We have a new customer, a plant that packs safety cannulas. They want a pneumatic bench jig that fits the small spring clip into the plastic safety cap of their 18 gauge cannula. They do it with tweezers now and lose clips. The operator should lay in one cap and one clip, press once and take out the finished cap. We build to order, one customer at a time, and I expect about ten of these a year. The next order may be for another needle gauge, so keep the size-dependent pieces easy to swap.

The cap is 6 mm in diameter and 26 long, with a fin 4 x 2 x 1.5 high under it. The clip is 3.2 long, 4 wide and 2.5 over its barb, bent from 0.15 strip, with two tabs hanging 0.8 below it. It goes in sideways, with 0.2 mm to spare each side, until the barb catches at about 15 N. A 2.9 mm slot under the pocket lets a tool in. Hold the clip with at least 14 N, and don't drag it out again. Both parts weigh under 10 g. The jig's own cycle can take 8 seconds.

They have air at up to 7 bar; plan on running at 4. Mains is 230 V, with a 36 W supply, indoors and dry (IP20), and the metal round the mains must be earthed. Hands go in without a guard, so nothing that can trap a finger may push harder than 75 N, even at 7 bar. If the power fails it must let go. It gets 400 x 400 mm of bench under a shelf at 400, plus hose and cord, and one person carries it, so 12 kg at most. Aim for 2,500 dollars in parts and shop time, with no special tooling. We have mills, lathes, saws, printers and welding here, and the usual outside firms for sheet metal, casting, moulding, heat treatment and coating, plus the catalogues.

# The design

## What the clip and the hands ask for

Three motions are needed: grip the clip, clamp the cap, push the clip in. The push needs 15 N plus friction at 4 bar, and may not exceed 75 N at 7 bar. Each gripping finger needs 14 N. The clip has only 0.2 mm each side in its pocket, so position must come from dowels and stops, not from the cylinders.

The hardest demand is the return. Whatever held the far side of the clip must come back past it without pulling it out.

## Choices of layout

| Question | Option | Result |
|---|---|---|
| Bore of slide and press | 6 mm | 28 mm² x 0.4 MPa = 11 N: too weak for the barb |
| | **10 mm** | 79 mm² gives 31 N, and 55 N at 7 bar |
| | 16 mm | 201 mm² gives 80 N, and 141 N at 7 bar: over 75 N |
| Gripping | Plain parallel gripper | Its far jaw stays at the clip's height and drags it out |
| | **Two fingers on a cam, one sinking as it opens** | The far lip passes under the clip |
| Base | One plate 320 x 289 x 10 | 2.5 kg |
| | **Plate 320 x 140 x 10 with two bearers** | 1.5 kg |

The control box stands behind the working deck. Its front wall carries the regulator and valves, and its door faces the rear. Bearers hold it level with the deck.

## Getting the clip in

The slide travels 38 mm. Retracted, the fingers stand 22.5 mm short of the nest, which leaves room to load. A 10 x 45 cylinder drives a wide miniature guide through a grooved joint. The joint's 6.5 neck floats in a 7.4 fork, so the rod carries no side load.

The cylinder pushes 44 mm to the side of the clip, so a clip that jams twists the carriage by 31 x 44 = 1.4 Nm, or 2.4 Nm at 7 bar. It also pushes 45 mm below the clip, which tips the carriage as hard. A wide guide suits that better than a narrow one; its moment ratings are still to be checked against both. A stop screw in the column ends the stroke. A shock absorber with 6 mm of stroke is pressed in 5.5 mm when the screw is reached.

The rail is pushed against two dowels, and the adapter plate has a shoulder for the carriage. Gripper, nest and column each have their own dowels.

## Letting go without pulling it out

A guided 6 mm cylinder lifts a cam by 9 mm. Two slanted slots move each finger 2 mm sideways. Piston force is 11 N. Split directly between two fingers it gives 5.7 N each, well short of 14. Through the cam each gets 11.3 x 9 / (2 + 2) = 25 N before friction. Bronze guide slots with grease should leave about 15 N, which is still to be tested.

The upper finger runs level and carries the clip on a shelf. The hook climbs 1.5 mm as it closes. Opened, its lip lies 0.5 mm below the clip's floor, or 0.4 mm once the clip has settled on the cap's ledge. The top of the lip is 1.2 wide and passes between the tabs with 0.45 mm each side. The fingers are 2 mm thick, to fit the cap's 2.9 slot.

A fixed 0.15 mm orifice in each gripper elbow slows the fingers.

## Holding the cap

The nest insert has a round bed and a slot for the fin, which sets the cap's roll and position. The bed ends 0.5 mm below the cap's axis, so a 15 N side push lifts the cap with only about 15 x tan 9.6° = 2.5 N. The press holds it down with 31 N.

The tip starts 38 mm above the cap, and the cylinder has 40 mm of stroke. Without a cap the 8 mm tip enters the 9 mm channel and stops 1.5 mm above its floor.

## What each axis needs and gets

| Axis | Needed | Available at 4 bar | At 7 bar |
|---|---|---|---|
| Slide | 15 N plus friction | 31 N out, 26 N back | 55 N |
| Each finger | 14 N | 25 N before friction | 45 N |
| Press | 2.5 N | 31 N | 55 N |

## Materials and processes at ten a year

No piece may need its own die or mould, so metal is milled, turned, or cut and folded.

| Pieces | Material | Process and what it asks |
|---|---|---|
| Base, bearers, adapter, nest block, column | 6061-T6 | Milled, anodised; the locating holes of a face in one set-up |
| Carriage block | 6061-T6 | Milled, hard anodised because the fingers rub on it |
| Gauge plate, nest insert | Stainless 303 | Milled, uncoated, so fits stay as cut |
| Fingers | 16MnCr5 | Milled, noses case-hardened; inside corners of the outline rounded |
| Cam | 42CrMo4 | Milled as sold, blackened |
| Finger guide | Phosphor bronze | Milled |
| Rod joint; press tip | Stainless 303; acetal | Turned |
| Cylinder feet, regulator bracket | S235 | Laser-cut, bent, plated; the feet's holes drilled on the mill before plating |
| Box shell, mounting plate | DC01 | Punched, powder-coated; shell folded |
| Floor, roof, door | DC01 | Laser-cut, folded, powder-coated |
| Gland plate | DC01 | Laser-cut, zinc-plated |
| Gaskets | Foam, EPDM | Cut from sheet |

The price aim settles coated mild steel for the box; a dry bench doesn't need stainless. It also gives slide and press the same cylinder foot. Sheet of 1.2 mm keeps the mass down: 2 mm would add about 2 kg, and with a full-depth base the jig would reach 13 kg.

The box's wall stays flat, because dimples to carry the mounting plate would need a tool that the sheet-metal firm must own. Each M6 x 20 bolt carries a nut and a 3 mm spacer instead, which hold the plate 8.2 mm off the wall. On the nuts alone it would stand at 5.2 and strike the regulator bracket's screws, which reach 6 mm in.

The cylinder feet get their holes after bending. The holes lie only 2 mm from the bend, so if they were cut in the flat they could be pulled out of place. Clamped in the mill's vice, the feet need no drill jig, but they take more shop time.

## Air, mains and signals

The main bought parts are the cylinders, guide, filter regulator, three 5/2 valves, controller, 24 V supply, breaker, isolator and start button. The controller takes 6 W and the coils 3 x 0.55 W, so 7.7 W of the 36 W is used.

An 8 mm hose feeds the venting hand valve and regulator, and a 6 mm tube feeds the valves. Six 4 mm tubes run to the cylinders; the gripper's two lie in a loose loop for the stroke. Valve and sensor leads enter the box through one M20 gland.

With its coil off, each valve feeds the rod end of its cylinder: the fingers open, the press rises and the slide retracts. Earth leads join shell, door, base and terminals. On box and door the lugs sit between nuts on weld studs, clear of the paint; the base's lug lies on a toothed washer that cuts the anodising.

## Assembly and service

Base, bearers and feet come first, then rail, slide cylinder and adapter. The gripper is built on its block and screwed down; cam and gauge plate follow. Nest, column and press come next. The box is fitted out with valves and regulator, bolted to the bearers from inside, and then takes four spacers and its loaded mounting plate.

For another gauge, the nest insert comes off with two screws. The gauge plate and cam come off with four, and the fingers are then behind two more.

## Check against the brief

| Target | Verdict |
|---|---|
| 400 x 400 bench, 400 high | Met: about 335 x 340 with tube loops, 332 high |
| 12 kg | Met: 10 kg estimated |
| 15 N insertion | Met on thrust: 31 N leaves 16 N for friction and the shock absorber's spring; to be tested with real clips |
| 14 N grip | To be tested; friction decides. If it takes more than 11 of the 25 N, the cam's slots must be steeper |
| Clip stays in | To be tested: the hook's lip clears the tabs by 0.45 mm a side, but the shelf by only 0.05; if it drags, it must be narrowed |
| 75 N limit | Met: 55 N; the 6.6 mm finger gap is too small for a fingertip |
| 8 s cycle | To be tested; strokes alone take about 2 s |
| Lets go without power | Met while air remains |
| 230 V, 36 W, IP20 | Met: 7.7 W used from a 230 V supply; the box's open holes are 4 mm, under IP20's 12.5 |
| Earthing | Provided; resistance to be tested |
| Parts under 10 g | Met: by volume, cap and clip weigh under 1 g together |
| Lay in both parts, press once | One start button is provided; the controller's program is still to be written, and loading by hand to be tested |
| Swap for other gauges | Met: eight screws, and the two cam followers that keep the fingers in their guide; repeat setting to be tested |
| No special tooling | Met: the box's wall is flat, the cylinder feet are drilled on the mill without a jig, and the mounting plate's M4 collars are drawn with a stock punching tool |
| 2,500 dollars | Not costed; parts and shop time must be priced before release |

Weak spots I accept:

- The shelf is only 0.1 mm above the cap's ledge and has no height adjustment, so a shim may be needed: under the nest insert if the shelf sits high, under the carriage block if it sits low.
- The gripper has no sensor. A timer covers its move.
- The cam pulls about 17 mm behind the piston, which loads the guide rods with 0.19 Nm.
- The carriage's M3 threads engage only 2.5 mm.
- A plain elbow fitted as a spare would remove the gripper's throttle.
- The gripper tubes loop about 25 mm past the front edge, and the box opens only from behind.

Two stay open until the customer has answered:

- If power fails mid-stroke, slide and fingers move together and that clip may be lost or pulled out again. To prevent it, the slide needs a 5/3 valve with exhausted centre, which takes away its thrust while the fingers open.
- Stopping the jig fully takes the isolator and the hand valve; there is no single stop button. If the plant requires one, it must cut the coils and vent the air through a dump valve; neither is in the model yet.

One I don't accept: a missing clip goes unnoticed, and a cap packed without its clip can leave the needle bare. Before release the jig needs a sensor at the nest that finds the clip before the press lets the cap go; which kind can see it inside the cap has to be tested, and it adds to the price. Until then this need is missed: the model doesn't have the sensor yet.

design.py (build123d, millimetres) builds the pieces and their assembly, and ends with product, the parts list, where each made piece names the folder of its shop programs. Part 1 of 4:

FILE: design.py
"""Pneumatic bench jig that fits a spring clip into the safety cap of an 18 gauge cannula.

The gripper's two fingers close on the clip, the press clamps the cap in the nest, and the slide carries the clip in
until its barb catches. As the fingers open, the hook sinks below the clip, and the slide draws them out empty.
x = 0 is the middle of the jig, y = 0 the wall of the control box; heights are given above the deck.
"""
import math

from build123d import *

UP, DOWN, LEFT, RIGHT, FRONT, REAR = (0, 0, 1), (0, 0, -1), (-1, 0, 0), (1, 0, 0), (0, -1, 0), (0, 1, 0)
SIDES = (-1, 1)
CUT = Mode.SUBTRACT

# Threads and holes
PITCH = {2: 0.4, 2.5: 0.45, 3: 0.5, 4: 0.7, 5: 0.8, 6: 1, 8: 1.25}
CLEARANCE = {2: 2.4, 2.5: 2.9, 3: 3.4, 4: 4.5, 5: 5.5, 6: 6.6}
COUNTERBORE = {2.5: 5, 3: 6.2, 4: 7.6, 5: 9.5}
CAP_HEAD = {2: 3.8, 2.5: 4.5, 3: 5.5, 4: 7, 5: 8.5, 6: 10}
NUT = {3: (5.5, 2.4), 4: (7, 3.2), 5: (8, 4.7), 6: (10, 5.2)}
THIN_NUT = {4: (7, 2), 5: (8, 2.5), 8: (13, 4)}
WASHER = {3: (3.2, 7, 0.5), 4: (4.3, 9, 0.8), 5: (5.3, 10, 1), 6: (6.4, 12, 1.6)}
G_EIGHTH, G_QUARTER = (9.73, 0.907), (13.16, 1.337)  # pipe threads G1/8 and G1/4: diameter, pitch
CLINCH_HOLE = 5.4  # for self-clinching M4 nuts
LEAD_IN, EDGE = 0.3, 0.3
DOWEL_D, DOWEL_L, DOWEL_HOLE = 3, 10, 6
PRESS_FIT, SLIP_FIT = -0.02, 0.02  # reamed holes, against their dowels

# Base plate, bearers and feet
DECK = 32
BASE_W, BASE_D, BASE_T, BASE_Y, BASE_CORNER = 320, 140, 10, -85, 3
BEARER_X, BEARER_W = 90, 20
BEARER_FRONT, BEARER_STEP, BEARER_KNEE, BEARER_REAR = -88, -14, 6, 134
BEARER_SCREW_Y, SINK_D = (-77.5, -22), 11.4
BOX_BOLT_Y = (25, 98)
FRONT_FOOT_X, FRONT_FOOT_Y = 138, -138
REAR_FOOT_Y = 122
FOOT_D, FOOT_PAD_H, FOOT_H = 32, 12, 31
BOND_AT = (30, -26)

# Slide: wide miniature guide, size 9
SLIDE_TRAVEL = 38
RAIL_X, RAIL_Y, RAIL_L, RAIL_W, RAIL_H = -106, -108, 135, 18, 7.5
RAIL_END, RAIL_PITCH, RAIL_SEAT = 10, 30, 3
RAIL_HOLES = [RAIL_END + k * RAIL_PITCH for k in range(5)]
DATUM_X, DATUM_H = (-96, 24), 2  # two dowels that the rail's rear edge is pushed against
CARRIAGE_X, CARRIAGE_L, CARRIAGE_W, CARRIAGE_H, CARRIAGE_CAP, CARRIAGE_GAP = -29.5, 39, 30, 12, 6, 2.5
CARRIAGE_HOLES = [(6 * i, 10.5 * j) for i in SIDES for j in SIDES]  # the guide's standard 12 x 21 pattern
CARRIAGE_THREAD = 3  # M3 as the guide is sold: its screws can engage 2.5 only
BALL_D, BALL_Z, BALL_TURN, BALL_RUN = 2, 5.4, 1.9, 28
SLIDE_CYL_X, SLIDE_CYL_Y, SLIDE_CYL_L, SLIDE_PORTS = -67, -72, 91, (-85, -8)
BORE, ROD_D, NOSE_D, NOSE_L, ROD_OUT, ROD_THREAD = 10, 4, 8, 8, 28, 15  # M8x1 nose, M4 rod end
CYL_FOOT_T, CYL_FOOT_R, CYL_FOOT_W, CYL_FOOT_L = 2, 1.6, 34, 12.5
CYL_FOOT_AXIS, CYL_FOOT_CROWN, CYL_FOOT_SHOULDER, CYL_FOOT_BORE = 10, 8, 4.5, 8.2
CYL_FOOT_REACH, CYL_FOOT_SPAN, CYL_FOOT_CORNER = 8, 25, 3
JOINT_X, JOINT_D, JOINT_L, JOINT_NECK, JOINT_GROOVE = -44, 10, 14, 6.5, 8.2
FORK_T, FORK_DROP, FORK_SLOT, FORK_END = 8, 8, 7.4, 9
ADAPTER_T, ADAPTER_SEAT, ADAPTER_FILLET = 6, 2.5, 3.5
FENCE_W, FENCE_H = 3, 2.5  # the adapter's shoulder on the carriage's reference side

# Gripper. Its sizes count from the piston's axis (x), the drive's mounting face (y) and the top of the adapter (z).
GRIP_X, GRIP_Y, GRIP_Z = -26, -123, CARRIAGE_H + ADAPTER_T
GRIP_STROKE, FINGER_TRAVEL, HOOK_RISE = 9, 2, 1.5
BLOCK_LEFT, BLOCK_RIGHT, BLOCK_D, BLOCK_H = -29, 16, 31, 19
WALL_LEFT, WALL_T, WALL_H, LEG_H, LEG_PLAY = -19, 6, 39, 30, 0.2
BLOCK_SCREWS, BLOCK_DOWELS, BLOCK_SEAT = [(-21, 19), (9.5, 25)], [(-23, 9), (11, 12)], 14.5
DRIVE_LEFT, DRIVE_T, DRIVE_H, DRIVE_DROP, DRIVE_BORE = -20, 9, 37, 4.5, 6
DRIVE_ROD_D, DRIVE_ROD_PITCH, DRIVE_SEAT, DRIVE_PORTS = 3, 11, 6.8, (-2, 3.7)
BUSH_FLANGE, BUSH_H = 7, 1.5
BUSH_D, BUSH_L = 5, 10
DRIVE_SCREWS = [(-5.5, 25), (5.5, 25), (-5.5, 4.5)]
YOKE_W, YOKE_T, YOKE_TOP, YOKE_SCREW_X = 29, 4.5, 40, 7.5
GAUGE_T, GAUGE_LEFT, GAUGE_RIGHT, GAUGE_TAIL, GAUGE_REAR, GAUGE_SEAT = 5, -30, 14, 10.5, 20.5, 2.3
GAUGE_HAUNCH, GAUGE_HAUNCH_Y, GAUGE_FILLET = -18, 13, 2.2
GAUGE_PIN_D, GAUGE_PIN_L, GAUGE_PIN_OUT, GAUGE_PIN_HOLE, YOKE_PIN_X, CAM_PIN = 2.5, 6, 3.5, 2.8, 3, (7, 13.3)
BOSS_H, BOSS_FRONT, BOSS_BEVEL, OPENING_SCREW_X = 4.5, 4, 4.5, -25
NOTCH_D, NOTCH_H, NOTCH_DEPTH = 6, 2, 1.2
CAM_W, CAM_FRONT, CAM_H, CAM_SCREW_X, CAM_SCREW_Y, CAM_THREAD = 19, 11, 20.5, 5.5, 17, 7
CAM_SLOT_W, CAM_SLOT_DEPTH, CAM_RUN = 4.6, 3.6, (-0.15, 1.3)  # the slots' ends are shares of the stroke
ROLLER_D, ROLLER_W, ROLLER_AT, ROLLER_RACE, PIN_D, PIN_L, PIN_HEAD = 4.5, 2.5, 0.7, 3, 2, 4, 3.8  # cam follower
GUIDE_T, GUIDE_BOTTOM, GUIDE_FLOOR, GUIDE_H, GUIDE_PLAY, GUIDE_RUN = 4.5, 19.3, 24.5, 13.3, 0.05, (-0.2, 1.2)
GUIDE_SCREW_X, GUIDE_SCREW_Z, GUIDE_PIN_X, GUIDE_PIN_D, GUIDE_PIN_L = 13, 22, 8.5, 2.5, 8

# Fingers, drawn open; their heights count from the floor of the guide.
FINGER_T, FINGER_R, OPEN_GAP, NOSE_PLAY = 2, 0.8, 6.6, 0.1
TONGUE_W, TONGUE_H, PIN_X, PIN_LEAD = 4, 2.2, 5.5, 0.12
PUSH_TAIL, PUSH_STEP, PUSH_BAR, PUSH_PIN_Z, PUSH_TONGUE = -17.5, 8, (8.2, 13.1), 10.7, (-15, 5.5)
HOOK_TAIL, HOOK_STEP, HOOK_BAR, HOOK_PIN_Z, HOOK_TONGUE_X, HOOK_HEEL = -15.5, 12.5, (0.3, 6.5), 4, -13, 14
SHELF_TOP, SHELF_T, SHELF_L, SHELF_BEVEL = 12.1, 0.8, 2.4, 0.4  # the shelf that the clip lies on
NOSE_T, LIP_T, HOOK_BELLY, HOOK_TAPER = 1, 1.2, 7.3, (16.5, 21, 24)  # open, the hook lies low enough to pass under the clip
LIP_W, LIP_H = 1.2, 0.8  # the lip's narrow top passes between the clip's tabs

# The work: clip and cap
CLIP_L, CLIP_W, CLIP_H, CLIP_BARB, CLIP_T, CLIP_TAB, CLIP_TAB_X = 3.2, 4, 2, 2.5, 0.15, 0.8, 1.4
CAP_D, CAP_L, CAP_Z, CAP_BORE = 6, 26, 55.5, 1.4  # the bore passes the 1.27 needle
CAP_PLAY, CAP_LEDGE, CAP_MOUTH, CAP_ROOF, CAP_SLOT_W, CAP_SLOT_TOP = 0.2, -1, 1.3, 1.7, 2.9, 0.5
FIN_W, FIN_L, FIN_H, FIN_Y = 2, 4, 1.5, -123
GRIP_ON_CLIP = (OPEN_GAP - CLIP_L) / (2 * FINGER_TRAVEL)  # share of the stroke at which the fingers meet the clip

# Nest, column and press
STATION_X, STATION_Y = 40, GRIP_Y + WALL_T + FINGER_T / 2
GAP_X = STATION_X - SLIDE_TRAVEL - GRIP_X
NEST_W, NEST_D, NEST_H, NEST_FRONT = 20, 23, 48.5, -127
NEST_Y = NEST_FRONT + NEST_D / 2
POCKET_W, POCKET_D, POCKET_FLOOR, POCKET_TOP, POCKET_R = 12, 18, 12, 38.5, 3.2
NEST_SCREW, NEST_DOWELS = (4, -2), [(-6, -7), (-6, 7)]
KEY_W, KEY_L, KEY_H, KEY_R, KEY_PLAY, KEY_SETBACK = 10, 5, 3.5, 1.6, 0.1, 0.3
INSERT_W, INSERT_T, CHANNEL_W, CHANNEL_DEPTH = 22, 10, 9, 3.5
TUNNEL_W, TUNNEL_H, TUNNEL_END, TUNNEL_R, TUNNEL_THROAT, TUNNEL_FLARE = 4.8, 9, 7, 2.2, -9.5, 20
INSERT_SCREWS, INSERT_PINS = [(6.5 * s, 6.5) for s in SIDES], [(7.5 * s, -5.5) for s in SIDES]
INSERT_THREAD, INSERT_PIN_D, INSERT_PIN_HOLE = 6.5, 2.5, 5
CAP_Y, COLUMN_GAP, NEEDLE_HOLE = NEST_FRONT + NEST_D, 0.5, 3
COLUMN_W, COLUMN_D, COLUMN_H, COLUMN_Y, HEAD_Z = 34, 24, 124, CAP_Y + COLUMN_GAP, 100
HEAD_OUT = COLUMN_Y - STATION_Y - CYL_FOOT_AXIS
COLUMN_SCREWS, COLUMN_DOWELS = [(-4.5, 7), (4.5, 17)], [(5.5, 5), (-5.5, 19)]
COLUMN_SEAT, COLUMN_THREAD, HEAD_THREAD = 5.5, 9, 8
STOP_Y, STOP_Z, DAMPER_Z, DAMPER_L, DAMPER_OUT = 6, 21, 35, 39, 7.5
STOP_X = GRIP_X + BLOCK_RIGHT + SLIDE_TRAVEL
PRESS_TRAVEL, PRESS_Z, PRESS_L, PRESS_W, PRESS_RAIL, PRESS_PORTS = 38, 121, 61, 14, 6.5, (7, 52)
TIP_D, TIP_L, TIP_EDGE = 8, 12, 0.8
TIP_THREAD, TIP_ENGAGED, PRESS_ROD_THREAD = 9.1, 8, 12
TIP_Z = CAP_Z + CAP_D / 2 + PRESS_TRAVEL

# The three cylinders, along their own axes
SEAL_CORD, SEAL_DEPTH, SEAL_GROOVE, MAGNET_AT, MAGNET_L = 1.2, 1, 1.5, 8, 3
SEAL_AT = 1.5 + SEAL_GROOVE / 2
SLIDE_BORE, SLIDE_PISTON = (-79, -14), 20  # 45 stroke
PRESS_BORE, PRESS_PISTON = (-56, -5), 11  # 40 stroke
DRIVE_ROOM, DRIVE_PISTON = (5, 31), 16  # 10 stroke
COVER_W, COVER_L, BARREL_D = 12, 12.5, 11
SLIDE_SWITCH, SLIDE_LEAD_AT, PRESS_SWITCH, PRESS_LEAD_AT = (-47, -20), 13, (-32, -2), (9.6, -6.6)
PRESS_ROD_END = PRESS_Z - (TIP_Z + TIP_L - TIP_ENGAGED)
BARB_Z, BARB_L = 4.5, 7
ORIFICE_D, ORIFICE_L = 0.15, 0.5  # in each barb elbow, it sets the gripper's speed

# Control box
BOX_W, BOX_H, SHEET, BEND_R = 250, 300, 1.2, 1.2
BOX_D, FRAME, LIP_Y, WELD_GAP, RELIEF = 135, 18, 147, 0.1, 1.6
END_TAB = BOX_W / 2 - FRAME + 2.8
PANEL_BOLT_X, PANEL_BOLT_Z, PANEL_SPACER_H = 88, 106, 3  # the spacers keep the mounting plate clear of the bracket's screws
PANEL_BOLTS = [(PANEL_BOLT_X * i, BOX_H / 2 + PANEL_BOLT_Z * j) for i in SIDES for j in SIDES]
PLUG_D, PLUG_INSET = 6.5, 21
PLUGS = [((BOX_W / 2 - PLUG_INSET) * i, BOX_H / 2 + (BOX_H / 2 - PLUG_INSET) * j) for i in SIDES for j in SIDES]
SPARE_HOLES = [(1, 230), (1, 194), (96, 230)]
SIGNAL_GLAND, MAINS_GLAND = (22, 26), (76, 24)  # M20 at the left and M16 at the right: y, z
ISOLATOR_AT, ISOLATOR_SPAN, ISOLATOR_HOLE, ISOLATOR_L = (60, 258), 34, 10, 48
ISOLATOR_W, ISOLATOR_POLES, ISOLATOR_ENTRY, FACE_PLATE_T = 42, (-8, 8), 34, 6
STUD_Y, STUD_Z, CORD_STUD_Z, DOOR_STUD_X, STUD_FLANGE, LUG_T, TOOTHED_T = 100, 90, 140, -60, 0.8, 0.8, 0.6
LUG_SEAT = STUD_FLANGE + THIN_NUT[5][1]
DOOR_W, DOOR_H, DOOR_Y, DOOR_RIM = 246, BOX_H, 151, 14
GASKET_T, GASKET_W = 4, 10
HINGE_X, HINGE_Y, HINGE_Z, HINGE_L, HINGE_PIN, DOOR_SWING = -129.5, 136, (65, 245), 30, 16, 120
LEAF_T, LEAF_HOLES = 2, [(-15, -5), (-15, -25)]
LOCK_X, LOCK_D, LOCK_L, LOCK_REACH, LOCK_THREAD, LOCK_WASHER = 88, 22, 17.3, 28, 10, (5.3, 15, 1.2)
HATCH_Y, HATCH_W, HATCH_D, HATCH_RIM, HATCH_T, HATCH_GASKET, GROMMET_D = 85, 100, 40, 14, 1.5, 1.5, 8
HATCH_SQUEEZE = 0.25
HATCH_HOLES = [((HATCH_W + HATCH_RIM) / 2 * i, (HATCH_D + HATCH_RIM) / 2 * j) for i in SIDES for j in SIDES]

# Mounting plate and switchgear; rails are 35 x 7.5 to EN 60715
PANEL_W, PANEL_H, PANEL_T, COLLAR_H = 204, 250, 1.5, 1.3
PANEL_Y = SHEET + NUT[6][1] + PANEL_SPACER_H
GEAR_Y = PANEL_Y + PANEL_T
DIN_L, DIN_W, DIN_H, DIN_SCREW_X, GEAR_Z, TERMINAL_Z = 180, 35, 7.5, 75, 208, 90
DUCT_L, DUCT_W, DUCT_H, DUCT_WALL, DUCT_SCREW_X, DUCT_Z = 150, 25, 40, 1.2, 60, (40, 138)
TERMINAL_PITCH, TERMINAL_H, TERMINAL_D, TERMINALS, END_STOP_W = 5.2, 48, 47.5, 16, 8
TERMINAL_X = [(k - (TERMINALS - 1) / 2) * TERMINAL_PITCH for k in range(TERMINALS)]
COMMONS = TERMINAL_X[1:14:2]
DUCT_SLOTS = [TERMINAL_X[0] + 2 * k * TERMINAL_PITCH for k in range(-3, 11)]
PLC_X, PLC_W, PSU_W, BREAKER_W, GEAR_H, ENTRY_Y, ENTRY_DEPTH = DUCT_SLOTS[2], 60, 35, 36, 90, 25, 6
PSU_X = PLC_X + (PLC_W + PSU_W) / 2
BREAKER_X = PSU_X + (PSU_W + BREAKER_W) / 2
PLC_WAYS, PSU_WAYS, BREAKER_WAYS = [k * TERMINAL_PITCH for k in range(-4, 5)], (-10.4, 0, 10.4), (-9, 9)

# Air preparation and valves
REG_X, REG_Y, REG_Z, REG_W, REG_D, REG_SHOULDER, REG_NECK = 67.5, -42, 190.5, 42, 40, 19.5, 36  # M36x1.5 neck
PORT_PLATE_T, GAUGE_D, DIAL_Y = 12.5, 40, 54
BRACKET_W, BRACKET_T, BRACKET_R, BRACKET_H, BRACKET_BORE, BRACKET_SPAN, BRACKET_HOLE_Z, BRACKET_CORNER = 44, 2, 2, 25.5, 36.5, 30, 19.5, 3
HAND_VALVE_X = 29  # from the regulator's inlet to the knob
MANIFOLD_X, MANIFOLD_Z, MANIFOLD_W, MANIFOLD_H, MANIFOLD_T, GALLERY_PITCH = -86.5, 109, 53, 52, 20, 17
MANIFOLD_HOLES = [(21.5 * i, 8.3 * j) for i in SIDES for j in SIDES]
VALVE_PITCH, VALVE_T, VALVE_TOP, VALVE_BOTTOM, VALVE_PORTS, FITTING_L, PLUG_L = 10.5, 30, 28, -42, (-5, 8), 12, 17
VALVE_X = [MANIFOLD_X + k * VALVE_PITCH for k in (-1, 0, 1)]
OVERRIDE_Z, PILOT_Z, PLUG_Y, SLEEVE_L = -35.5, -19.5, -23, 15
ELBOW_OUT, ELBOW_L, ELBOW_TILT = 21, 17, 38
BRANCH_Z, BRANCH_L = 7, 19.5  # a speed controller's outlet

# Start button
BUTTON_X, BUTTON_Y, BUTTON_W, BUTTON_SEAM, BUTTON_H, BUTTON_WALL, BUTTON_R = 126, -121, 68, 27.5, 47, 2.5, 7
LID_STEP_Y, LID_STEP_H = 18, 1.2
BUTTON_POSTS = [(26.5 * i, 26.5 * j) for i in SIDES for j in SIDES]
BUTTON_FIX_X, BUTTON_HOLE, BUTTON_TRAVEL, BUTTON_ENTRY_Z, LID_SEAT = 24, 22.3, 3, 13.5, BUTTON_H - 3.5

# Tapped and reamed holes of the base plate
RAIL_SCREWS = [(RAIL_X + x, RAIL_Y) for x in RAIL_HOLES]
BEARER_SCREWS = [(BEARER_X * s, y) for s in SIDES for y in BEARER_SCREW_Y]
SLIDE_FOOT_SCREWS = [(SLIDE_CYL_X + CYL_FOOT_T - CYL_FOOT_REACH, SLIDE_CYL_Y + s * CYL_FOOT_SPAN / 2) for s in SIDES]
BUTTON_SCREWS = [(BUTTON_X + s * BUTTON_FIX_X, BUTTON_Y) for s in SIDES]
COLUMN_BOLTS = [(STATION_X + x, COLUMN_Y + y) for x, y in COLUMN_SCREWS]
NEST_BOLT = (STATION_X + NEST_SCREW[0], NEST_Y + NEST_SCREW[1])
BASE_DOWELS = [(STATION_X + x, COLUMN_Y + y) for x, y in COLUMN_DOWELS] + [(STATION_X + x, NEST_Y + y) for x, y in NEST_DOWELS]
RAIL_DOWELS = [(x, RAIL_Y + (RAIL_W + DOWEL_D) / 2) for x in DATUM_X]
FRONT_FEET = [(FRONT_FOOT_X * s, FRONT_FOOT_Y) for s in SIDES]
BASE_TAPS = {3: RAIL_SCREWS, 4: [*SLIDE_FOOT_SCREWS, *BUTTON_SCREWS, BOND_AT], 5: [NEST_BOLT], 8: FRONT_FEET}

# Holes of the box shell
BRACKET_SCREWS = [(REG_X + s * BRACKET_SPAN / 2, REG_Z + REG_SHOULDER + BRACKET_HOLE_Z) for s in SIDES]
MANIFOLD_SCREWS = [(MANIFOLD_X + x, MANIFOLD_Z + z) for x, z in MANIFOLD_HOLES]
ISOLATOR_SCREWS = [(ISOLATOR_AT[0] + s * ISOLATOR_SPAN / 2, ISOLATOR_AT[1]) for s in SIDES]
HINGE_SCREWS = [(HINGE_Y + dy, z + dz) for z in HINGE_Z for dy, dz in LEAF_HOLES]
WALL_HOLES = {CLINCH_HOLE: BRACKET_SCREWS + MANIFOLD_SCREWS, CLEARANCE[6]: PANEL_BOLTS, PLUG_D: PLUGS, 4: SPARE_HOLES}
SIDE_HOLES = {-1: {20.5: [SIGNAL_GLAND], CLINCH_HOLE: HINGE_SCREWS},
              1: {16.5: [MAINS_GLAND], ISOLATOR_HOLE: [ISOLATOR_AT], CLEARANCE[4]: ISOLATOR_SCREWS}}
BOX_BOLTS = [(BEARER_X * s, y) for s in SIDES for y in BOX_BOLT_Y]
DIN_SCREWS = [(DIN_SCREW_X * s, z) for z in (TERMINAL_Z, GEAR_Z) for s in SIDES]
DUCT_SCREWS = [(DUCT_SCREW_X * s, z) for z in DUCT_Z for s in SIDES]


# ---------------------------------------------------------------- features

def block(xs, ys, zs, mode=Mode.ADD):
    """A box between three pairs of limits."""
    with Locations((min(xs), min(ys), min(zs))):
        Box(abs(xs[1] - xs[0]), abs(ys[1] - ys[0]), abs(zs[1] - zs[0]), align=Align.MIN, mode=mode)


def about(size, middle=0):
    return middle - size / 2, middle + size / 2


def facing(way, *points):
    """Work planes at these points that look the given way."""
    return Locations(*[Plane(point, z_dir=way) for point in points])


def rod(d, length, start=(0, 0, 0), way=UP, mode=Mode.ADD):
    with facing(way, start):
        Cylinder(d / 2, length, align=(Align.CENTER, Align.CENTER, Align.MIN), mode=mode)


def turned(*profile):
    """A solid of revolution about z through (diameter, z) points."""
    with BuildPart() as body:
        with BuildSketch(Plane.XZ):
            Polygon(*[(d / 2, z) for d, z in profile], align=None)
        revolve(axis=Axis.Z)
    return body.part


def shape(corners, plane=Plane.XY):
    """A sketch through corners (u, v), or (u, v, radius) where one is rounded."""
    with BuildSketch() as flat:
        Polygon(*[c[:2] for c in corners], align=None)
        for u, v, radius in (c for c in corners if len(c) == 3):
            fillet(flat.vertices().sort_by_distance((u, v, 0))[0], radius)
    return plane * flat.sketch


def slab(corners, plane, thickness, mode=Mode.ADD):
    extrude(shape(corners, plane), thickness, dir=plane.z_dir, mode=mode)


def slots(lines, width, plane, thickness, mode=Mode.ADD):
    """Round-ended slots or tongues, each between two centres."""
    with BuildSketch(plane) as sketch:
        for start, end in lines:
            SlotCenterPoint((Vector(start) + Vector(end)) / 2, start, width)
    extrude(sketch.sketch, thickness, dir=plane.z_dir, mode=mode)


def oblong(us, vs, radius=0):
    return [(u, v, radius) if radius else (u, v) for u, v in ((us[0], vs[0]), (us[1], vs[0]), (us[1], vs[1]), (us[0], vs[1]))]


def hexagon(flats, z0, z1, mode=Mode.ADD):
    """A hexagon with turned-off corners, as on a nut."""
    corner = flats / math.cos(math.pi / 6)
    bevel = min((corner - flats) * 0.35, (z1 - z0) / 3)
    with BuildPart() as body:
        with BuildSketch(Plane.XY.offset(z0)):
            RegularPolygon(corner / 2, 6)
        extrude(amount=z1 - z0)
        add(turned((0, z0), (flats - 0.1, z0), (corner + 0.1, z0 + bevel), (corner + 0.1, z1 - bevel), (flats - 0.1, z1), (0, z1)), mode=Mode.INTERSECT)
    add(body.part, mode=mode)


def folded(line, t, r):
    """The section of sheet that is bent at right angles along this middle line."""
    ways = [(Vector(b) - Vector(a)).normalized() for a, b in zip(line, line[1:])]
    sides = []
    for side in SIDES:
        corners = []
        for point, before, after in zip(line, [None] + ways, ways + [None]):
            out = sum((Vector(-w.Y, w.X) for w in (before, after) if w), Vector()) * (side * t / 2)
            radius = [r if before.cross(after).Z * side > 0 else r + t] if before and after else []
            corners.append((point[0] + out.X, point[1] + out.Y, *radius))
        sides.append(corners)
    return sides[0] + sides[1][::-1]


def hole(d, depth, lead=LEAD_IN):
    """A through hole with a lead-in at its mouth."""
    add(turned((0, 0), (d + 2 * lead, 0), (d, -lead), (d, -depth), (0, -depth)), mode=CUT)


def tap_drill(d, pitch=None):
    return round(d - (pitch or PITCH[d]), 2 if d <= 3 else 1)


def blind_hole(d, depth, core, beyond, point=0.3):
    """A tapped or reamed hole, and under it what is left of the drill's hole and point."""
    floor = depth + beyond
    add(turned((0, 0), (d + 2 * LEAD_IN, 0), (d, -LEAD_IN), (d, -depth), (core, -depth), (core, -floor), (0, -floor - point * core)), mode=CUT)


def tapped(d, depth, **floor):
    blind_hole(d, depth, tap_drill(d), 2 * PITCH[d], **floor)


def reamed(d, depth):
    blind_hole(d, depth, round(d - 0.2, 1), 0.8)


def counterbored(d, seat, depth):
    add(turned((0, 0), (COUNTERBORE[d], 0), (COUNTERBORE[d], -seat), (CLEARANCE[d], -seat), (CLEARANCE[d], -depth), (0, -depth)), mode=CUT)


def key_socket(flats, top, depth):
    with BuildSketch(Plane.XY.offset(top)) as key:
        RegularPolygon(flats / 2, 6, major_radius=False)
    extrude(key.sketch, -depth, mode=CUT)


def on_base(points, z=0):
    return [(x, y - BASE_Y, z) for x, y in points]


def level(points, z):
    return [(x, y, z) for x, y in points]


def upright(points, y):
    return [(x, y, z) for x, z in points]


def facing_front(y):
    """The x-z plane at y; it extrudes toward the front."""
    return Plane.XZ.offset(-y)


# ---------------------------------------------------------------- outlines of the made pieces

BASE_OUTLINE = [(i * (BASE_W / 2 - a), j * (BASE_D / 2 - b)) for i, j in ((1, -1), (1, 1), (-1, 1), (-1, -1))
                for a, b in ((BASE_CORNER, 0), (0, BASE_CORNER))[::-i * j]]

# the adapter's origin is the middle of the carriage's top
ADAPTER_DX, ADAPTER_DY = GRIP_X - CARRIAGE_X, GRIP_Y - RAIL_Y
FORK_XS, FORK_Y, FORK_Z = about(FORK_T, JOINT_X - CARRIAGE_X), SLIDE_CYL_Y - RAIL_Y, CYL_FOOT_AXIS - CARRIAGE_H
ADAPTER_XS, ADAPTER_YS = (BLOCK_LEFT + ADAPTER_DX, BLOCK_RIGHT + ADAPTER_DX), (ADAPTER_DY + LEG_PLAY, CARRIAGE_W / 2 + FENCE_W)
FORK_YS = (ADAPTER_YS[1] + ADAPTER_FILLET, FORK_Y + FORK_END)
ADAPTER_OUTLINE = [*oblong(ADAPTER_XS, ADAPTER_YS)[:3], (FORK_XS[1], ADAPTER_YS[1], ADAPTER_FILLET), (FORK_XS[1], FORK_YS[1]),
                   (FORK_XS[0], FORK_YS[1]), (FORK_XS[0], ADAPTER_YS[1], ADAPTER_FILLET), (ADAPTER_XS[0], ADAPTER_YS[1])]
ADAPTER_TAPS, ADAPTER_DOWELS = ([(x + ADAPTER_DX, y + ADAPTER_DY) for x, y in holes] for holes in (BLOCK_SCREWS, BLOCK_DOWELS))

LEG_XS = (BLOCK_LEFT, DRIVE_LEFT - LEG_PLAY)
GUIDE_SCREWS, GUIDE_PINS = ([(x * s, GUIDE_SCREW_Z) for s in SIDES] for x in (GUIDE_SCREW_X, GUIDE_PIN_X))
GAUGE_OUTLINE = [(GAUGE_LEFT, -DRIVE_T), (GAUGE_RIGHT, -DRIVE_T), (GAUGE_RIGHT, 0), (GAUGE_TAIL, 0, GAUGE_FILLET), (GAUGE_TAIL, GAUGE_REAR),
                 (-GAUGE_TAIL, GAUGE_REAR), (-GAUGE_TAIL, GAUGE_HAUNCH_Y, GAUGE_FILLET), (GAUGE_HAUNCH, 0, GAUGE_FILLET), (GAUGE_LEFT, 0)]
BOSS_OUTLINE = [(-CAM_W / 2 + BOSS_BEVEL, BOSS_FRONT), (CAM_W / 2 - BOSS_BEVEL, BOSS_FRONT), (CAM_W / 2, BOSS_FRONT + BOSS_BEVEL),
                (CAM_W / 2, GAUGE_REAR), (-CAM_W / 2, GAUGE_REAR), (-CAM_W / 2, BOSS_FRONT + BOSS_BEVEL)]
YOKE_SCREWS, YOKE_PINS = ([(x * s, -DRIVE_T / 2) for s in SIDES] for x in (YOKE_SCREW_X, YOKE_PIN_X))
GAUGE_PINS = [*YOKE_PINS, CAM_PIN]
NOTCH_Y = BOSS_FRONT + NOTCH_DEPTH - NOTCH_D / 2
CAM_SCREWS = [(CAM_SCREW_X * s, CAM_SCREW_Y) for s in SIDES]

# As they close, the push finger runs level and the hook climbs a slope of 3 in 4; each way is (x, z).
PUSH_WAY, HOOK_WAY = (FINGER_TRAVEL, 0), (-FINGER_TRAVEL, HOOK_RISE)
PUSH_PIN, HOOK_PIN = (-PIN_X, PUSH_PIN_Z), (PIN_X, HOOK_PIN_Z)
PUSH_TIP, HOOK_LIP = about(OPEN_GAP, GAP_X)
SHELF_END, SHELF_UNDER = PUSH_TIP + SHELF_L, SHELF_TOP - SHELF_T
NOSE_TOP, LIP_TOP = SHELF_UNDER - NOSE_PLAY - HOOK_RISE, PUSH_BAR[1] - HOOK_RISE
LIP_YS = about(LIP_W, FINGER_T / 2)
PUSH_OUTLINE = [(PUSH_TAIL, PUSH_BAR[0]), (PUSH_STEP, PUSH_BAR[0], FINGER_R), (PUSH_STEP, SHELF_UNDER, FINGER_R), (SHELF_END - SHELF_BEVEL, SHELF_UNDER),
                (SHELF_END, SHELF_UNDER + SHELF_BEVEL), (SHELF_END, PUSH_BAR[1]), (PUSH_TAIL, PUSH_BAR[1])]
HOOK_OUTLINE = [(HOOK_TAIL, HOOK_BAR[0]), (HOOK_HEEL, HOOK_BAR[0]), (HOOK_TAPER[0], HOOK_BELLY, FINGER_R), (HOOK_TAPER[1], HOOK_BELLY),
                (HOOK_TAPER[2], NOSE_TOP - NOSE_T, FINGER_R), (HOOK_LIP + LIP_T, NOSE_TOP - NOSE_T), (HOOK_LIP + LIP_T, LIP_TOP), (HOOK_LIP, LIP_TOP),
                (HOOK_LIP, NOSE_TOP, FINGER_R), (HOOK_STEP, NOSE_TOP, FINGER_R), (HOOK_STEP, HOOK_BAR[1], FINGER_R), (HOOK_TAIL, HOOK_BAR[1])]


def moved(point, way, share):
    return point[0] + way[0] * share, point[1] + way[1] * share


# tongues and slots, from centre to centre and the way that their finger closes
PUSH_TONGUES = [[(x, PUSH_PIN_Z) for x in PUSH_TONGUE]]
HOOK_TONGUES = [[moved((x, HOOK_PIN_Z), HOOK_WAY, -1), (x, HOOK_PIN_Z)] for x in (HOOK_TONGUE_X, PIN_X)]
GUIDE_SLOTS = [[moved(end, way, share) for end, share in zip(tongue, GUIDE_RUN)] for tongues, way in ((PUSH_TONGUES, PUSH_WAY), (HOOK_TONGUES, HOOK_WAY)) for tongue in tongues]
# below the cam's top: as the cam rises, the rollers are drawn together
CAM_SLOTS = [[moved((x, GUIDE_FLOOR + z - YOKE_TOP), (way[0], way[1] - GRIP_STROKE), share) for share in CAM_RUN] for (x, z), way in ((PUSH_PIN, PUSH_WAY), (HOOK_PIN, HOOK_WAY))]

KEY_YS = (-NEST_D / 2, -NEST_D / 2 + KEY_L)
KEY_OUTLINE = [(-KEY_W / 2, KEY_YS[0]), (KEY_W / 2, KEY_YS[0]), (KEY_W / 2, KEY_YS[1], KEY_R), (-KEY_W / 2, KEY_YS[1], KEY_R)]
KEYWAY = [(KEY_W / 2 + KEY_PLAY / 2, -NEST_D), (KEY_W / 2 + KEY_PLAY / 2, KEY_YS[1] + KEY_PLAY, KEY_R),
          (-KEY_W / 2 - KEY_PLAY / 2, KEY_YS[1] + KEY_PLAY, KEY_R), (-KEY_W / 2 - KEY_PLAY / 2, -NEST_D)]
TUNNEL_SIDE = [(TUNNEL_THROAT - TUNNEL_W, TUNNEL_W / 2 + TUNNEL_W * math.tan(math.radians(TUNNEL_FLARE))), (TUNNEL_THROAT, TUNNEL_W / 2), (TUNNEL_END, TUNNEL_W / 2, TUNNEL_R)]
TUNNEL = [(x, STATION_Y - NEST_Y + s * y, *radius) for s in SIDES for x, y, *radius in TUNNEL_SIDE[::-s]]
FIN_SLOT = [(0, y) for y in about(FIN_L - FIN_W, FIN_Y - NEST_Y)]
BED_FLOOR = CAP_Z - NEST_H - CAP_D / 2
FIN_FLOOR = BED_FLOOR - FIN_H - 0.3
POCKET = [(-NEST_D, POCKET_FLOOR), (POCKET_D - NEST_D / 2, POCKET_FLOOR, POCKET_R), (POCKET_D - NEST_D / 2, POCKET_TOP, POCKET_R), (-NEST_D, POCKET_TOP)]
PRESS_FOOT_SCREWS = [(s * CYL_FOOT_SPAN / 2, PRESS_Z - CYL_FOOT_REACH) for s in SIDES]

# middle lines of the bent sections
MID = SHEET / 2
SHELL_HALF = [(BOX_W / 2 - MID, MID), (BOX_W / 2 - MID, BOX_D - MID), (BOX_W / 2 - FRAME + MID, BOX_D - MID), (BOX_W / 2 - FRAME + MID, LIP_Y)]
SHELL_LINE = [(-x, y) for x, y in SHELL_HALF[::-1]] + SHELL_HALF
END_EDGE = SHEET + WELD_GAP
END_LINE = [(END_EDGE + 2 * BEND_R, MID), (BOX_D - MID, MID), (BOX_D - MID, FRAME - MID), (LIP_Y, FRAME - MID)]
END_ROOT = BOX_D - SHEET - BEND_R - RELIEF
END_WING = [(BOX_W / 2 - END_EDGE, END_EDGE, BEND_R), (BOX_W / 2 - END_EDGE, BOX_D - END_EDGE, BEND_R),
            (END_TAB + RELIEF, BOX_D - END_EDGE), (END_TAB + RELIEF, END_ROOT)]
DOOR_LINES = [[(-size / 2 + MID, -DOOR_RIM), (-size / 2 + MID, -MID), (size / 2 - MID, -MID), (size / 2 - MID, -DOOR_RIM)] for size in (DOOR_W, DOOR_H)]
DOOR_NOTCH = SHEET + BEND_R + 0.2
DOOR_HOLES = {LOCK_D + 0.5: [(LOCK_X, 0)]}
GASKET_OUTLINES = [oblong(about(BOX_W - 2 * FRAME + SHEET + s * GASKET_W), about(BOX_H - 2 * FRAME + SHEET + s * GASKET_W), 3) for s in SIDES]
HATCH_WINDOW = oblong(about(HATCH_W), about(HATCH_D), 4)
HATCH_OUTLINE = oblong(about(HATCH_W + 2 * HATCH_RIM), about(HATCH_D + 2 * HATCH_RIM), 4)
CYL_FOOT_LINE = [(CYL_FOOT_L, CYL_FOOT_T / 2), (CYL_FOOT_T / 2, CYL_FOOT_T / 2), (CYL_FOOT_T / 2, CYL_FOOT_AXIS + CYL_FOOT_CROWN)]
CYL_FOOT_CHEEK = [(CYL_FOOT_W / 2, CYL_FOOT_SHOULDER), (CYL_FOOT_CROWN, CYL_FOOT_AXIS + CYL_FOOT_CROWN, CYL_FOOT_CORNER)]
BRACKET_LINE = [(-BRACKET_T / 2, BRACKET_H), (-BRACKET_T / 2, BRACKET_T / 2), (REG_Y - BRACKET_W / 2, BRACKET_T / 2)]


# ---------------------------------------------------------------- made pieces

def make_base_plate():
    with BuildPart() as plate:
        slab(BASE_OUTLINE, Plane.XY.offset(-BASE_T), BASE_T)
        chamfer(plate.edges().filter_by(Plane.XY), EDGE)
        for d, points in BASE_TAPS.items():
            with facing(UP, *on_base(points)):
                hole(d, BASE_T)
        with facing(UP, *on_base(BASE_DOWELS + RAIL_DOWELS)):
            hole(DOWEL_D + PRESS_FIT, BASE_T)
        with facing(UP, *on_base(BEARER_SCREWS)):
            hole(CLEARANCE[5], BASE_T, (SINK_D - CLEARANCE[5]) / 2)
        with facing(DOWN, *on_base(COLUMN_BOLTS, -BASE_T)):
            counterbored(5, COLUMN_SEAT, BASE_T)
    return plate.part


def make_bearer():
    """A cranked bar: its low end goes under the base plate, its high end carries the box level with the deck."""
    with BuildPart() as bar:
        block(about(BEARER_W), (BEARER_FRONT, BEARER_KNEE), (-2 * BASE_T, -BASE_T))
        block(about(BEARER_W), (BEARER_STEP, BEARER_REAR), (-BASE_T, 0))
        for d, points in ((5, [(0, y, -BASE_T) for y in BEARER_SCREW_Y]), (6, [(0, y, 0) for y in BOX_BOLT_Y]), (8, [(0, REAR_FOOT_Y, 0)])):
            with facing(UP, *points):
                hole(d, BASE_T)
    return bar.part


def make_adapter_plate():
    with BuildPart() as plate:
        slab(ADAPTER_OUTLINE, Plane.XY.offset(-FENCE_H), FENCE_H + ADAPTER_T)
        block(ADAPTER_XS, about(CARRIAGE_W), (-FENCE_H, 0), CUT)  # seat of the carriage
        block(FORK_XS, FORK_YS, (-FORK_DROP, 0))  # fork for the rod joint
        block(FORK_XS, about(FORK_SLOT, FORK_Y), (-FORK_DROP, FORK_Z + FORK_SLOT / 2), CUT)
        with facing(UP, *level(CARRIAGE_HOLES, ADAPTER_T)):
            counterbored(3, ADAPTER_T - ADAPTER_SEAT, ADAPTER_T)
        with facing(UP, *level(ADAPTER_TAPS, ADAPTER_T)):
            hole(4, ADAPTER_T)
        with facing(DOWN, *level(ADAPTER_DOWELS, 0)):
            hole(DOWEL_D + PRESS_FIT, ADAPTER_T)
    return plate.part


def make_carriage_block():
    with BuildPart() as body:
        block((BLOCK_LEFT, BLOCK_RIGHT), (0, BLOCK_D), (0, BLOCK_H))
        block((BLOCK_LEFT, BLOCK_RIGHT), (0, WALL_T), (0, LEG_H))
        block((WALL_LEFT, BLOCK_RIGHT), (0, WALL_T), (0, WALL_H))  # carries the drive in front and the fingers behind
        block(LEG_XS, (-DRIVE_T, 0), (-DRIVE_DROP, LEG_H))  # squares the drive, and takes the opening screw
        with facing(UP, *level(BLOCK_SCREWS, BLOCK_H)):
            counterbored(4, BLOCK_H - BLOCK_SEAT, BLOCK_H)
        with facing(DOWN, *level(BLOCK_DOWELS, 0)):
            reamed(DOWEL_D + SLIP_FIT, DOWEL_HOLE)
        for d, points in ((2, DRIVE_SCREWS[:2]), (3, GUIDE_SCREWS), (GUIDE_PIN_D + PRESS_FIT, GUIDE_PINS)):
            with facing(FRONT, *upright(points, 0)):
                hole(d, WALL_T)
        with facing(FRONT, *upright(DRIVE_SCREWS[2:], 0)):
            tapped(2, WALL_T)
    return body.part


def make_gauge_plate():
    """The change part for each needle size; it rides on the yoke and carries the cam, each on two dowels."""
    with BuildPart() as plate:
        slab(GAUGE_OUTLINE, Plane.XY, GAUGE_T)
        slab(BOSS_OUTLINE, Plane.XY.offset(GAUGE_T), BOSS_H)
        rod(NOTCH_D, NOTCH_H, (0, NOTCH_Y, GAUGE_T), UP, CUT)  # notch in the foot of the boss, round for the cutter
        with facing(UP, *level(YOKE_SCREWS, GAUGE_T)):
            counterbored(2.5, GAUGE_T - GAUGE_SEAT, GAUGE_T)
        with facing(UP, (OPENING_SCREW_X, -DRIVE_T / 2, GAUGE_T)):
            hole(3, GAUGE_T)
        with facing(UP, *level(CAM_SCREWS, GAUGE_T + BOSS_H)):
            hole(CLEARANCE[3], GAUGE_T + BOSS_H)
        with facing(DOWN, (0, CAM_SCREW_Y, 0)):
            hole(DOWEL_D + SLIP_FIT, GAUGE_T + BOSS_H)
        with facing(DOWN, *level(GAUGE_PINS, 0)):
            reamed(GAUGE_PIN_D + PRESS_FIT, GAUGE_PIN_HOLE)
    return plate.part


def make_cam():
    with BuildPart() as cam:
        block(about(CAM_W), (CAM_FRONT, GAUGE_REAR), (-CAM_H, 0))
        slots(CAM_SLOTS, CAM_SLOT_W, facing_front(CAM_FRONT), -CAM_SLOT_DEPTH, CUT)
        with facing(UP, *level(CAM_SCREWS, 0)):
            tapped(3, CAM_THREAD)
        with facing(UP, (0, CAM_SCREW_Y, 0)):
            reamed(DOWEL_D + PRESS_FIT, CAM_THREAD)
        with facing(UP, (*CAM_PIN, 0)):
            reamed(GAUGE_PIN_D + SLIP_FIT, GAUGE_PIN_OUT + 0.5)
    return cam.part


def make_finger_guide():
    """Shuts the fingers' blades in against the block's wall; their tongues run greased in its slots."""
    with BuildPart() as guide:
        block((WALL_LEFT, BLOCK_RIGHT), (0, GUIDE_T), (GUIDE_BOTTOM - GUIDE_FLOOR, WALL_H - GUIDE_FLOOR))
        block((WALL_LEFT, BLOCK_RIGHT), (0, FINGER_T + GUIDE_PLAY), (0, GUIDE_H), CUT)
        slots(GUIDE_SLOTS, TONGUE_W + GUIDE_PLAY, facing_front(GUIDE_T), GUIDE_T, CUT)
        for d, points in ((CLEARANCE[3], GUIDE_SCREWS), (GUIDE_PIN_D + SLIP_FIT, GUIDE_PINS)):
            with facing(FRONT, *[(x, 0, z - GUIDE_FLOOR) for x, z in points]):
                hole(d, GUIDE_T)
    return guide.part


def finger(outline, tongues, pin):
    """A blade with tongues on its back; the cam follower is screwed through tongue and blade."""
    back = FINGER_T + TONGUE_H
    with BuildPart() as blade:
        slab(outline, facing_front(FINGER_T), FINGER_T)  # inside corners rounded for the cutter
        slots(tongues, TONGUE_W, facing_front(back), TONGUE_H)
        with facing(REAR, (pin[0], back, pin[1])):
            hole(PIN_D, back, PIN_LEAD)
    return blade.part


def make_push_finger():
    """The clip lies on its shelf, against a square shoulder, and straddles it with two tabs."""
    with BuildPart() as pusher:
        add(finger(PUSH_OUTLINE, PUSH_TONGUES, PUSH_PIN))
        block((PUSH_TIP, SHELF_END), (0, FINGER_T), (SHELF_TOP, PUSH_BAR[1]), CUT)
    return pusher.part


def make_hook_finger():
    """Closed, its lip stands upright behind the clip, with the root's radius below the shelf's top."""
    with BuildPart() as hook:
        add(finger(HOOK_OUTLINE, HOOK_TONGUES, HOOK_PIN))
        for ys in zip((0, FINGER_T), LIP_YS):
            block((HOOK_LIP, HOOK_LIP + LIP_T), ys, (LIP_TOP - LIP_H, LIP_TOP), CUT)
    return hook.part


def make_rod_joint():
    end, cheek = JOINT_L / 2, JOINT_GROOVE / 2
    with BuildPart() as spool:
        add(turned((ROD_D, -end), (JOINT_D, -end), (JOINT_D, -cheek), (JOINT_NECK, -cheek), (JOINT_NECK, cheek), (JOINT_D, cheek), (JOINT_D, end), (ROD_D, end)))
        rims = spool.edges().filter_by(GeomType.CIRCLE).group_by(Axis.Z)
        chamfer(rims[0] + rims[-1], LEAD_IN)
    return spool.part


def make_cylinder_foot():
    """Holds a cylinder by its M8x1 nose; the slide and the press share it. Its holes are drilled after bending."""
    with BuildPart() as foot:
        slab(folded(CYL_FOOT_LINE, CYL_FOOT_T, CYL_FOOT_R), Plane.YZ.offset(-CYL_FOOT_W / 2), CYL_FOOT_W)
        fillet(foot.edges().filter_by(Axis.Z).group_by(Axis.Y)[-1], CYL_FOOT_CORNER)
        front_view = [(CYL_FOOT_W / 2, 0), *CYL_FOOT_CHEEK]
        slab(front_view + [(-x, *rest) for x, *rest in front_view[::-1]], facing_front(CYL_FOOT_L), CYL_FOOT_L, Mode.INTERSECT)
        rod(CYL_FOOT_BORE, CYL_FOOT_T, (0, 0, CYL_FOOT_AXIS), REAR, CUT)
        for s in SIDES:
            rod(CLEARANCE[4], CYL_FOOT_T, (s * CYL_FOOT_SPAN / 2, CYL_FOOT_REACH, 0), UP, CUT)
    return foot.part


def make_nest_block():
    with BuildPart() as body:
        block(about(NEST_W), about(NEST_D), (0, NEST_H))
        slab(POCKET, Plane.YZ.offset(NEST_W / 2 - POCKET_W), POCKET_W, CUT)
        slab(KEYWAY, Plane.XY.offset(NEST_H - KEY_H - KEY_PLAY), KEY_H + KEY_PLAY, CUT)
        with facing(UP, (*NEST_SCREW, NEST_H)):
            hole(CLEARANCE[5], NEST_H)  # the key reaches the screw through its upper part
        with facing(UP, *level(INSERT_SCREWS, NEST_H)):
            tapped(3, INSERT_THREAD)
        with facing(UP, *level(INSERT_PINS, NEST_H)):
            reamed(INSERT_PIN_D + PRESS_FIT, INSERT_PIN_HOLE)
        with facing(DOWN, *level(NEST_DOWELS, 0)):
            reamed(DOWEL_D + SLIP_FIT, DOWEL_HOLE)
    return body.part

def make_nest_insert():
    with BuildPart() as insert:
        block(about(INSERT_W), about(NEST_D), (0, INSERT_T))
        slab(KEY_OUTLINE, Plane.XY.offset(-KEY_H), KEY_H)
        block(about(CHANNEL_W), about(NEST_D), (INSERT_T - CHANNEL_DEPTH, INSERT_T), CUT)
        rod(CAP_D, NEST_D, (0, -NEST_D / 2, CAP_Z - NEST_H), REAR, CUT)  # bed of the cap
        slots([FIN_SLOT], FIN_W + KEY_PLAY, Plane.XY.offset(FIN_FLOOR), CAP_D, CUT)  # the cap's fin sets its roll and its place
        slab(TUNNEL, Plane.XY, TUNNEL_H, CUT)  # way in for fingers and clip
        block(about(KEY_W), (KEY_YS[0], KEY_YS[0] + KEY_SETBACK), (-KEY_H, INSERT_T), CUT)
        with facing(UP, *level(INSERT_SCREWS, INSERT_T)):
            counterbored(3, CHANNEL_DEPTH, INSERT_T)
        with facing(UP, *level(INSERT_PINS, INSERT_T)):
            hole(INSERT_PIN_D + SLIP_FIT, INSERT_T)
    return insert.part


def make_column():
    with BuildPart() as column:
        block(about(NEST_W), (0, COLUMN_D), (0, NEST_H))
        block(about(COLUMN_W), (0, COLUMN_D), (NEST_H, COLUMN_H))
        block(about(COLUMN_W), (-HEAD_OUT, 0), (HEAD_Z, COLUMN_H))
        with facing(FRONT, *upright(PRESS_FOOT_SCREWS, -HEAD_OUT)):
            tapped(4, HEAD_THREAD)
        with facing(FRONT, (0, 0, CAP_Z)):
            hole(NEEDLE_HOLE, COLUMN_D)  # lets the needle's point out of the cap
        for d, z in ((5, STOP_Z), (8, DAMPER_Z)):  # M5 stop screw, M8x1 shock absorber
            with facing(RIGHT, (NEST_W / 2, STOP_Y, z)):
                hole(d, NEST_W)
        with facing(DOWN, *level(COLUMN_SCREWS, 0)):
            tapped(5, COLUMN_THREAD)
        with facing(DOWN, *level(COLUMN_DOWELS, 0)):
            reamed(DOWEL_D + SLIP_FIT, DOWEL_HOLE)
    return column.part


def make_press_tip():
    with BuildPart() as tip:
        rod(TIP_D, TIP_L)
        chamfer(tip.edges().filter_by(GeomType.CIRCLE).sort_by(Axis.Z)[0], TIP_EDGE)
        with facing(UP, (0, 0, TIP_L)):
            tapped(ROD_D, TIP_THREAD, point=0)  # flat-bottomed, to leave a floor of 1.5
    return tip.part


def make_box_shell():
    """Back wall and both sides, with the frame and sealing lip of the door opening."""
    with BuildPart() as shell:
        slab(folded(SHELL_LINE, SHEET, BEND_R), Plane.XY, BOX_H)
        for zs in ((0, FRAME + WELD_GAP), (BOX_H - FRAME - WELD_GAP, BOX_H)):
            block(about(2 * (END_TAB + WELD_GAP)), (BOX_D - SHEET, LIP_Y), zs, CUT)
        for d, points in WALL_HOLES.items():
            with facing(REAR, *upright(points, 0)):
                rod(d, SHEET, mode=CUT)
        for side, holes in SIDE_HOLES.items():
            for d, points in holes.items():
                with facing((-side, 0, 0), *[(side * BOX_W / 2, y, z) for y, z in points]):
                    rod(d, SHEET, mode=CUT)
    return shell.part


def make_box_roof():
    """Drawn lying like the floor; it is turned over when it is welded in."""
    with BuildPart() as end:
        slab(END_WING + [(-x, *rest) for x, *rest in END_WING[::-1]], Plane.XY, SHEET)
        slab(folded(END_LINE, SHEET, BEND_R), Plane.YZ.offset(-END_TAB), 2 * END_TAB)
    return end.part


def make_box_floor():
    with BuildPart() as floor:
        add(make_box_roof())
        slab([(x, y + HATCH_Y, r) for x, y, r in HATCH_WINDOW], Plane.XY, SHEET, CUT)
        for d, points in ((CLEARANCE[6], BOX_BOLTS), (CLEARANCE[4], [(x, y + HATCH_Y) for x, y in HATCH_HOLES])):
            with Locations(*points):
                rod(d, SHEET, mode=CUT)
    return floor.part


def make_door():
    with BuildPart() as door:
        slab(folded(DOOR_LINES[0], SHEET, BEND_R), Plane.XY.offset(DOOR_NOTCH - DOOR_H / 2), DOOR_H - 2 * DOOR_NOTCH)
        slab(folded([p[::-1] for p in DOOR_LINES[1]], SHEET, BEND_R), Plane.YZ.offset(DOOR_NOTCH - DOOR_W / 2), DOOR_W - 2 * DOOR_NOTCH)
        for d, points in DOOR_HOLES.items():
            with facing(FRONT, *upright(points, 0)):
                rod(d, SHEET, mode=CUT)
    return door.part


def make_door_gasket():
    with BuildPart() as gasket:
        slab(GASKET_OUTLINES[1], Plane.XY, GASKET_T)
        slab(GASKET_OUTLINES[0], Plane.XY, GASKET_T, CUT)
    return gasket.part


def hatch(thickness, opening):
    with BuildPart() as plate:
        slab(HATCH_OUTLINE, Plane.XY, thickness)
        with Locations(*HATCH_HOLES):
            rod(CLEARANCE[4], thickness, mode=CUT)
        opening()
    return plate.part


def make_gland_plate():
    return hatch(HATCH_T, lambda: rod(GROMMET_D, HATCH_T, mode=CUT))


def make_gland_gasket():
    return hatch(HATCH_GASKET, lambda: slab(HATCH_WINDOW, Plane.XY, HATCH_GASKET, CUT))


def make_mounting_plate():
    with BuildPart() as panel:
        block(about(PANEL_W), (0, PANEL_T), about(PANEL_H))
        with facing(REAR, *[(x, 0, z - BOX_H / 2) for x, z in PANEL_BOLTS]):
            rod(CLEARANCE[6], PANEL_T, mode=CUT)
        with facing(REAR, *[(x, -COLLAR_H, z - BOX_H / 2) for x, z in DIN_SCREWS + DUCT_SCREWS]):
            rod(4 + PANEL_T, COLLAR_H)  # drawn collars, tapped M4
            rod(4, COLLAR_H + PANEL_T, mode=CUT)
    return panel.part


def make_regulator_bracket():
    with BuildPart() as bracket:
        slab(folded(BRACKET_LINE, BRACKET_T, BRACKET_R), Plane.YZ.offset(-BRACKET_W / 2), BRACKET_W)
        fillet(bracket.edges().filter_by(Axis.Y).group_by(Axis.Z)[-1], BRACKET_CORNER)
        block(about(BRACKET_W), (REG_Y - BRACKET_W, REG_Y), (0, BRACKET_T), CUT)
        rod(BRACKET_W, BRACKET_T, (0, REG_Y, 0))
        rod(BRACKET_BORE, BRACKET_T, (0, REG_Y, 0), UP, CUT)
        for s in SIDES:
            rod(CLEARANCE[4], BRACKET_T, (s * BRACKET_SPAN / 2, 0, BRACKET_HOLE_Z), FRONT, CUT)
    return bracket.part


# ---------------------------------------------------------------- standard parts

def shank(d, length):
    return [(d, -length + 0.12 * d), (0.76 * d, -length), (0, -length)]


def make_cap_screw(d, length):
    head = CAP_HEAD[d]
    with BuildPart() as screw:
        add(turned((0, d), (0.9 * head, d), (head, 0.9 * d), (head, 0), (d, 0), *shank(d, length)))
        key_socket({2: 1.5, 2.5: 2, 3: 2.5}.get(d, d - 1), d, 0.55 * d)
    return screw.part


def make_button_screw(length):
    with BuildPart() as screw:
        add(turned((0, 2.2), (3.4, 2.2), (5.6, 1.6), (6.9, 0.9), (7.6, 0.3), (7.6, 0), (4, 0), *shank(4, length)))
        key_socket(2.5, 2.2, 1.5)
    return screw.part


def make_pan_screw(length):
    with BuildPart() as screw:
        add(turned((0, 3.1), (4.9, 3.1), (7, 2.3), (8, 1.4), (8, 0), (4, 0), *shank(4, length)))
        block(about(4.2), about(1), (1.3, 3.1), CUT)
        block(about(1), about(4.2), (1.3, 3.1), CUT)
    return screw.part


def make_sunk_screw(length):
    with BuildPart() as screw:
        add(turned((0, 0), (11.2, 0), (5, -3.1), *shank(5, length)))
        key_socket(3, 0, 2.2)
    return screw.part


def make_set_screw(d, length):
    with BuildPart() as screw:
        add(turned((0, 0), (d, 0), *shank(d, length)))
        key_socket(d / 2, 0, 0.7 * d)
    return screw.part


def make_nut(d, flats, height):
    with BuildPart() as nut:
        hexagon(flats, 0, height)
        rod(d, height, mode=CUT)
    return nut.part


def make_ring(bore, outside, height):
    with BuildPart() as ring:
        rod(outside, height)
        rod(bore, height, mode=CUT)
    return ring.part


def make_dowel(d, length):
    return turned((0, 0), (0.8 * d, 0), (d, 0.1 * d), (d, length - 0.1 * d), (0.8 * d, length), (0, length))


def make_o_ring(outside):
    """Drawn free, in a groove of this outer diameter that squeezes it by a sixth."""
    with BuildPart() as ring:
        Torus((outside - SEAL_DEPTH) / 2, SEAL_CORD / 2)
    return ring.part


def make_dome_bolt():
    with BuildPart() as bolt:
        with Locations((0, 0, -6.7)):
            Sphere(10)
        split(bisect_by=Plane.XY)
        add(turned((0, 0), (6, 0), *shank(6, 20)))
        rod(CLEARANCE[6] + 0.08, SHEET, way=DOWN)  # a knurled neck keeps it from turning
    return bolt.part


def make_stud():
    return turned((0, 0), (6.5, 0), (6.5, STUD_FLANGE), (5, STUD_FLANGE), (5, 15.4), (3.8, 16), (0, 16))


def make_finger_pin():
    """The cam follower's stud, with both side plates; z = 0 bears on the finger."""
    near, far = about(ROLLER_W + 0.1, ROLLER_AT + ROLLER_W / 2)
    with BuildPart() as stud:
        add(turned((0, PIN_L), (PIN_HEAD, PIN_L), (PIN_HEAD, far), (ROLLER_RACE, far), (ROLLER_RACE, near), (PIN_HEAD, near), (PIN_HEAD, 0), (PIN_D, 0), *shank(PIN_D, PIN_L)))
        key_socket(1.3, PIN_L, 1.2)
    return stud.part


def make_clinch_nut():
    return turned((4, -0.9), (CLINCH_HOLE, -0.9), (CLINCH_HOLE, 0), (7.9, 0), (7.9, 2), (4, 2))


def make_lug(bore):
    with BuildPart() as lug:
        rod(9.5, LUG_T)
        block((0, 9), about(4), (0, LUG_T))
        rod(4.4, 7, (8, 0, 2.2), RIGHT)
        rod(3, 5, (10, 0, 2.2), RIGHT, CUT)
        rod(bore, LUG_T, mode=CUT)
    return lug.part


def make_wall_plug():
    return turned((0, 1.2), (5, 1), (8.5, 0.4), (8.5, 0), (PLUG_D - 0.1, 0), (PLUG_D - 0.1, -SHEET), (PLUG_D + 0.7, -SHEET), (5.5, -5), (4.5, -5), (4.5, -0.5), (0, -0.5))


def make_grommet():
    return turned((4, -1.5), (11, -1.5), (11, 0), (GROMMET_D, 0), (GROMMET_D, HATCH_T), (11, HATCH_T), (11, HATCH_T + 1.5), (4, HATCH_T + 1.5))
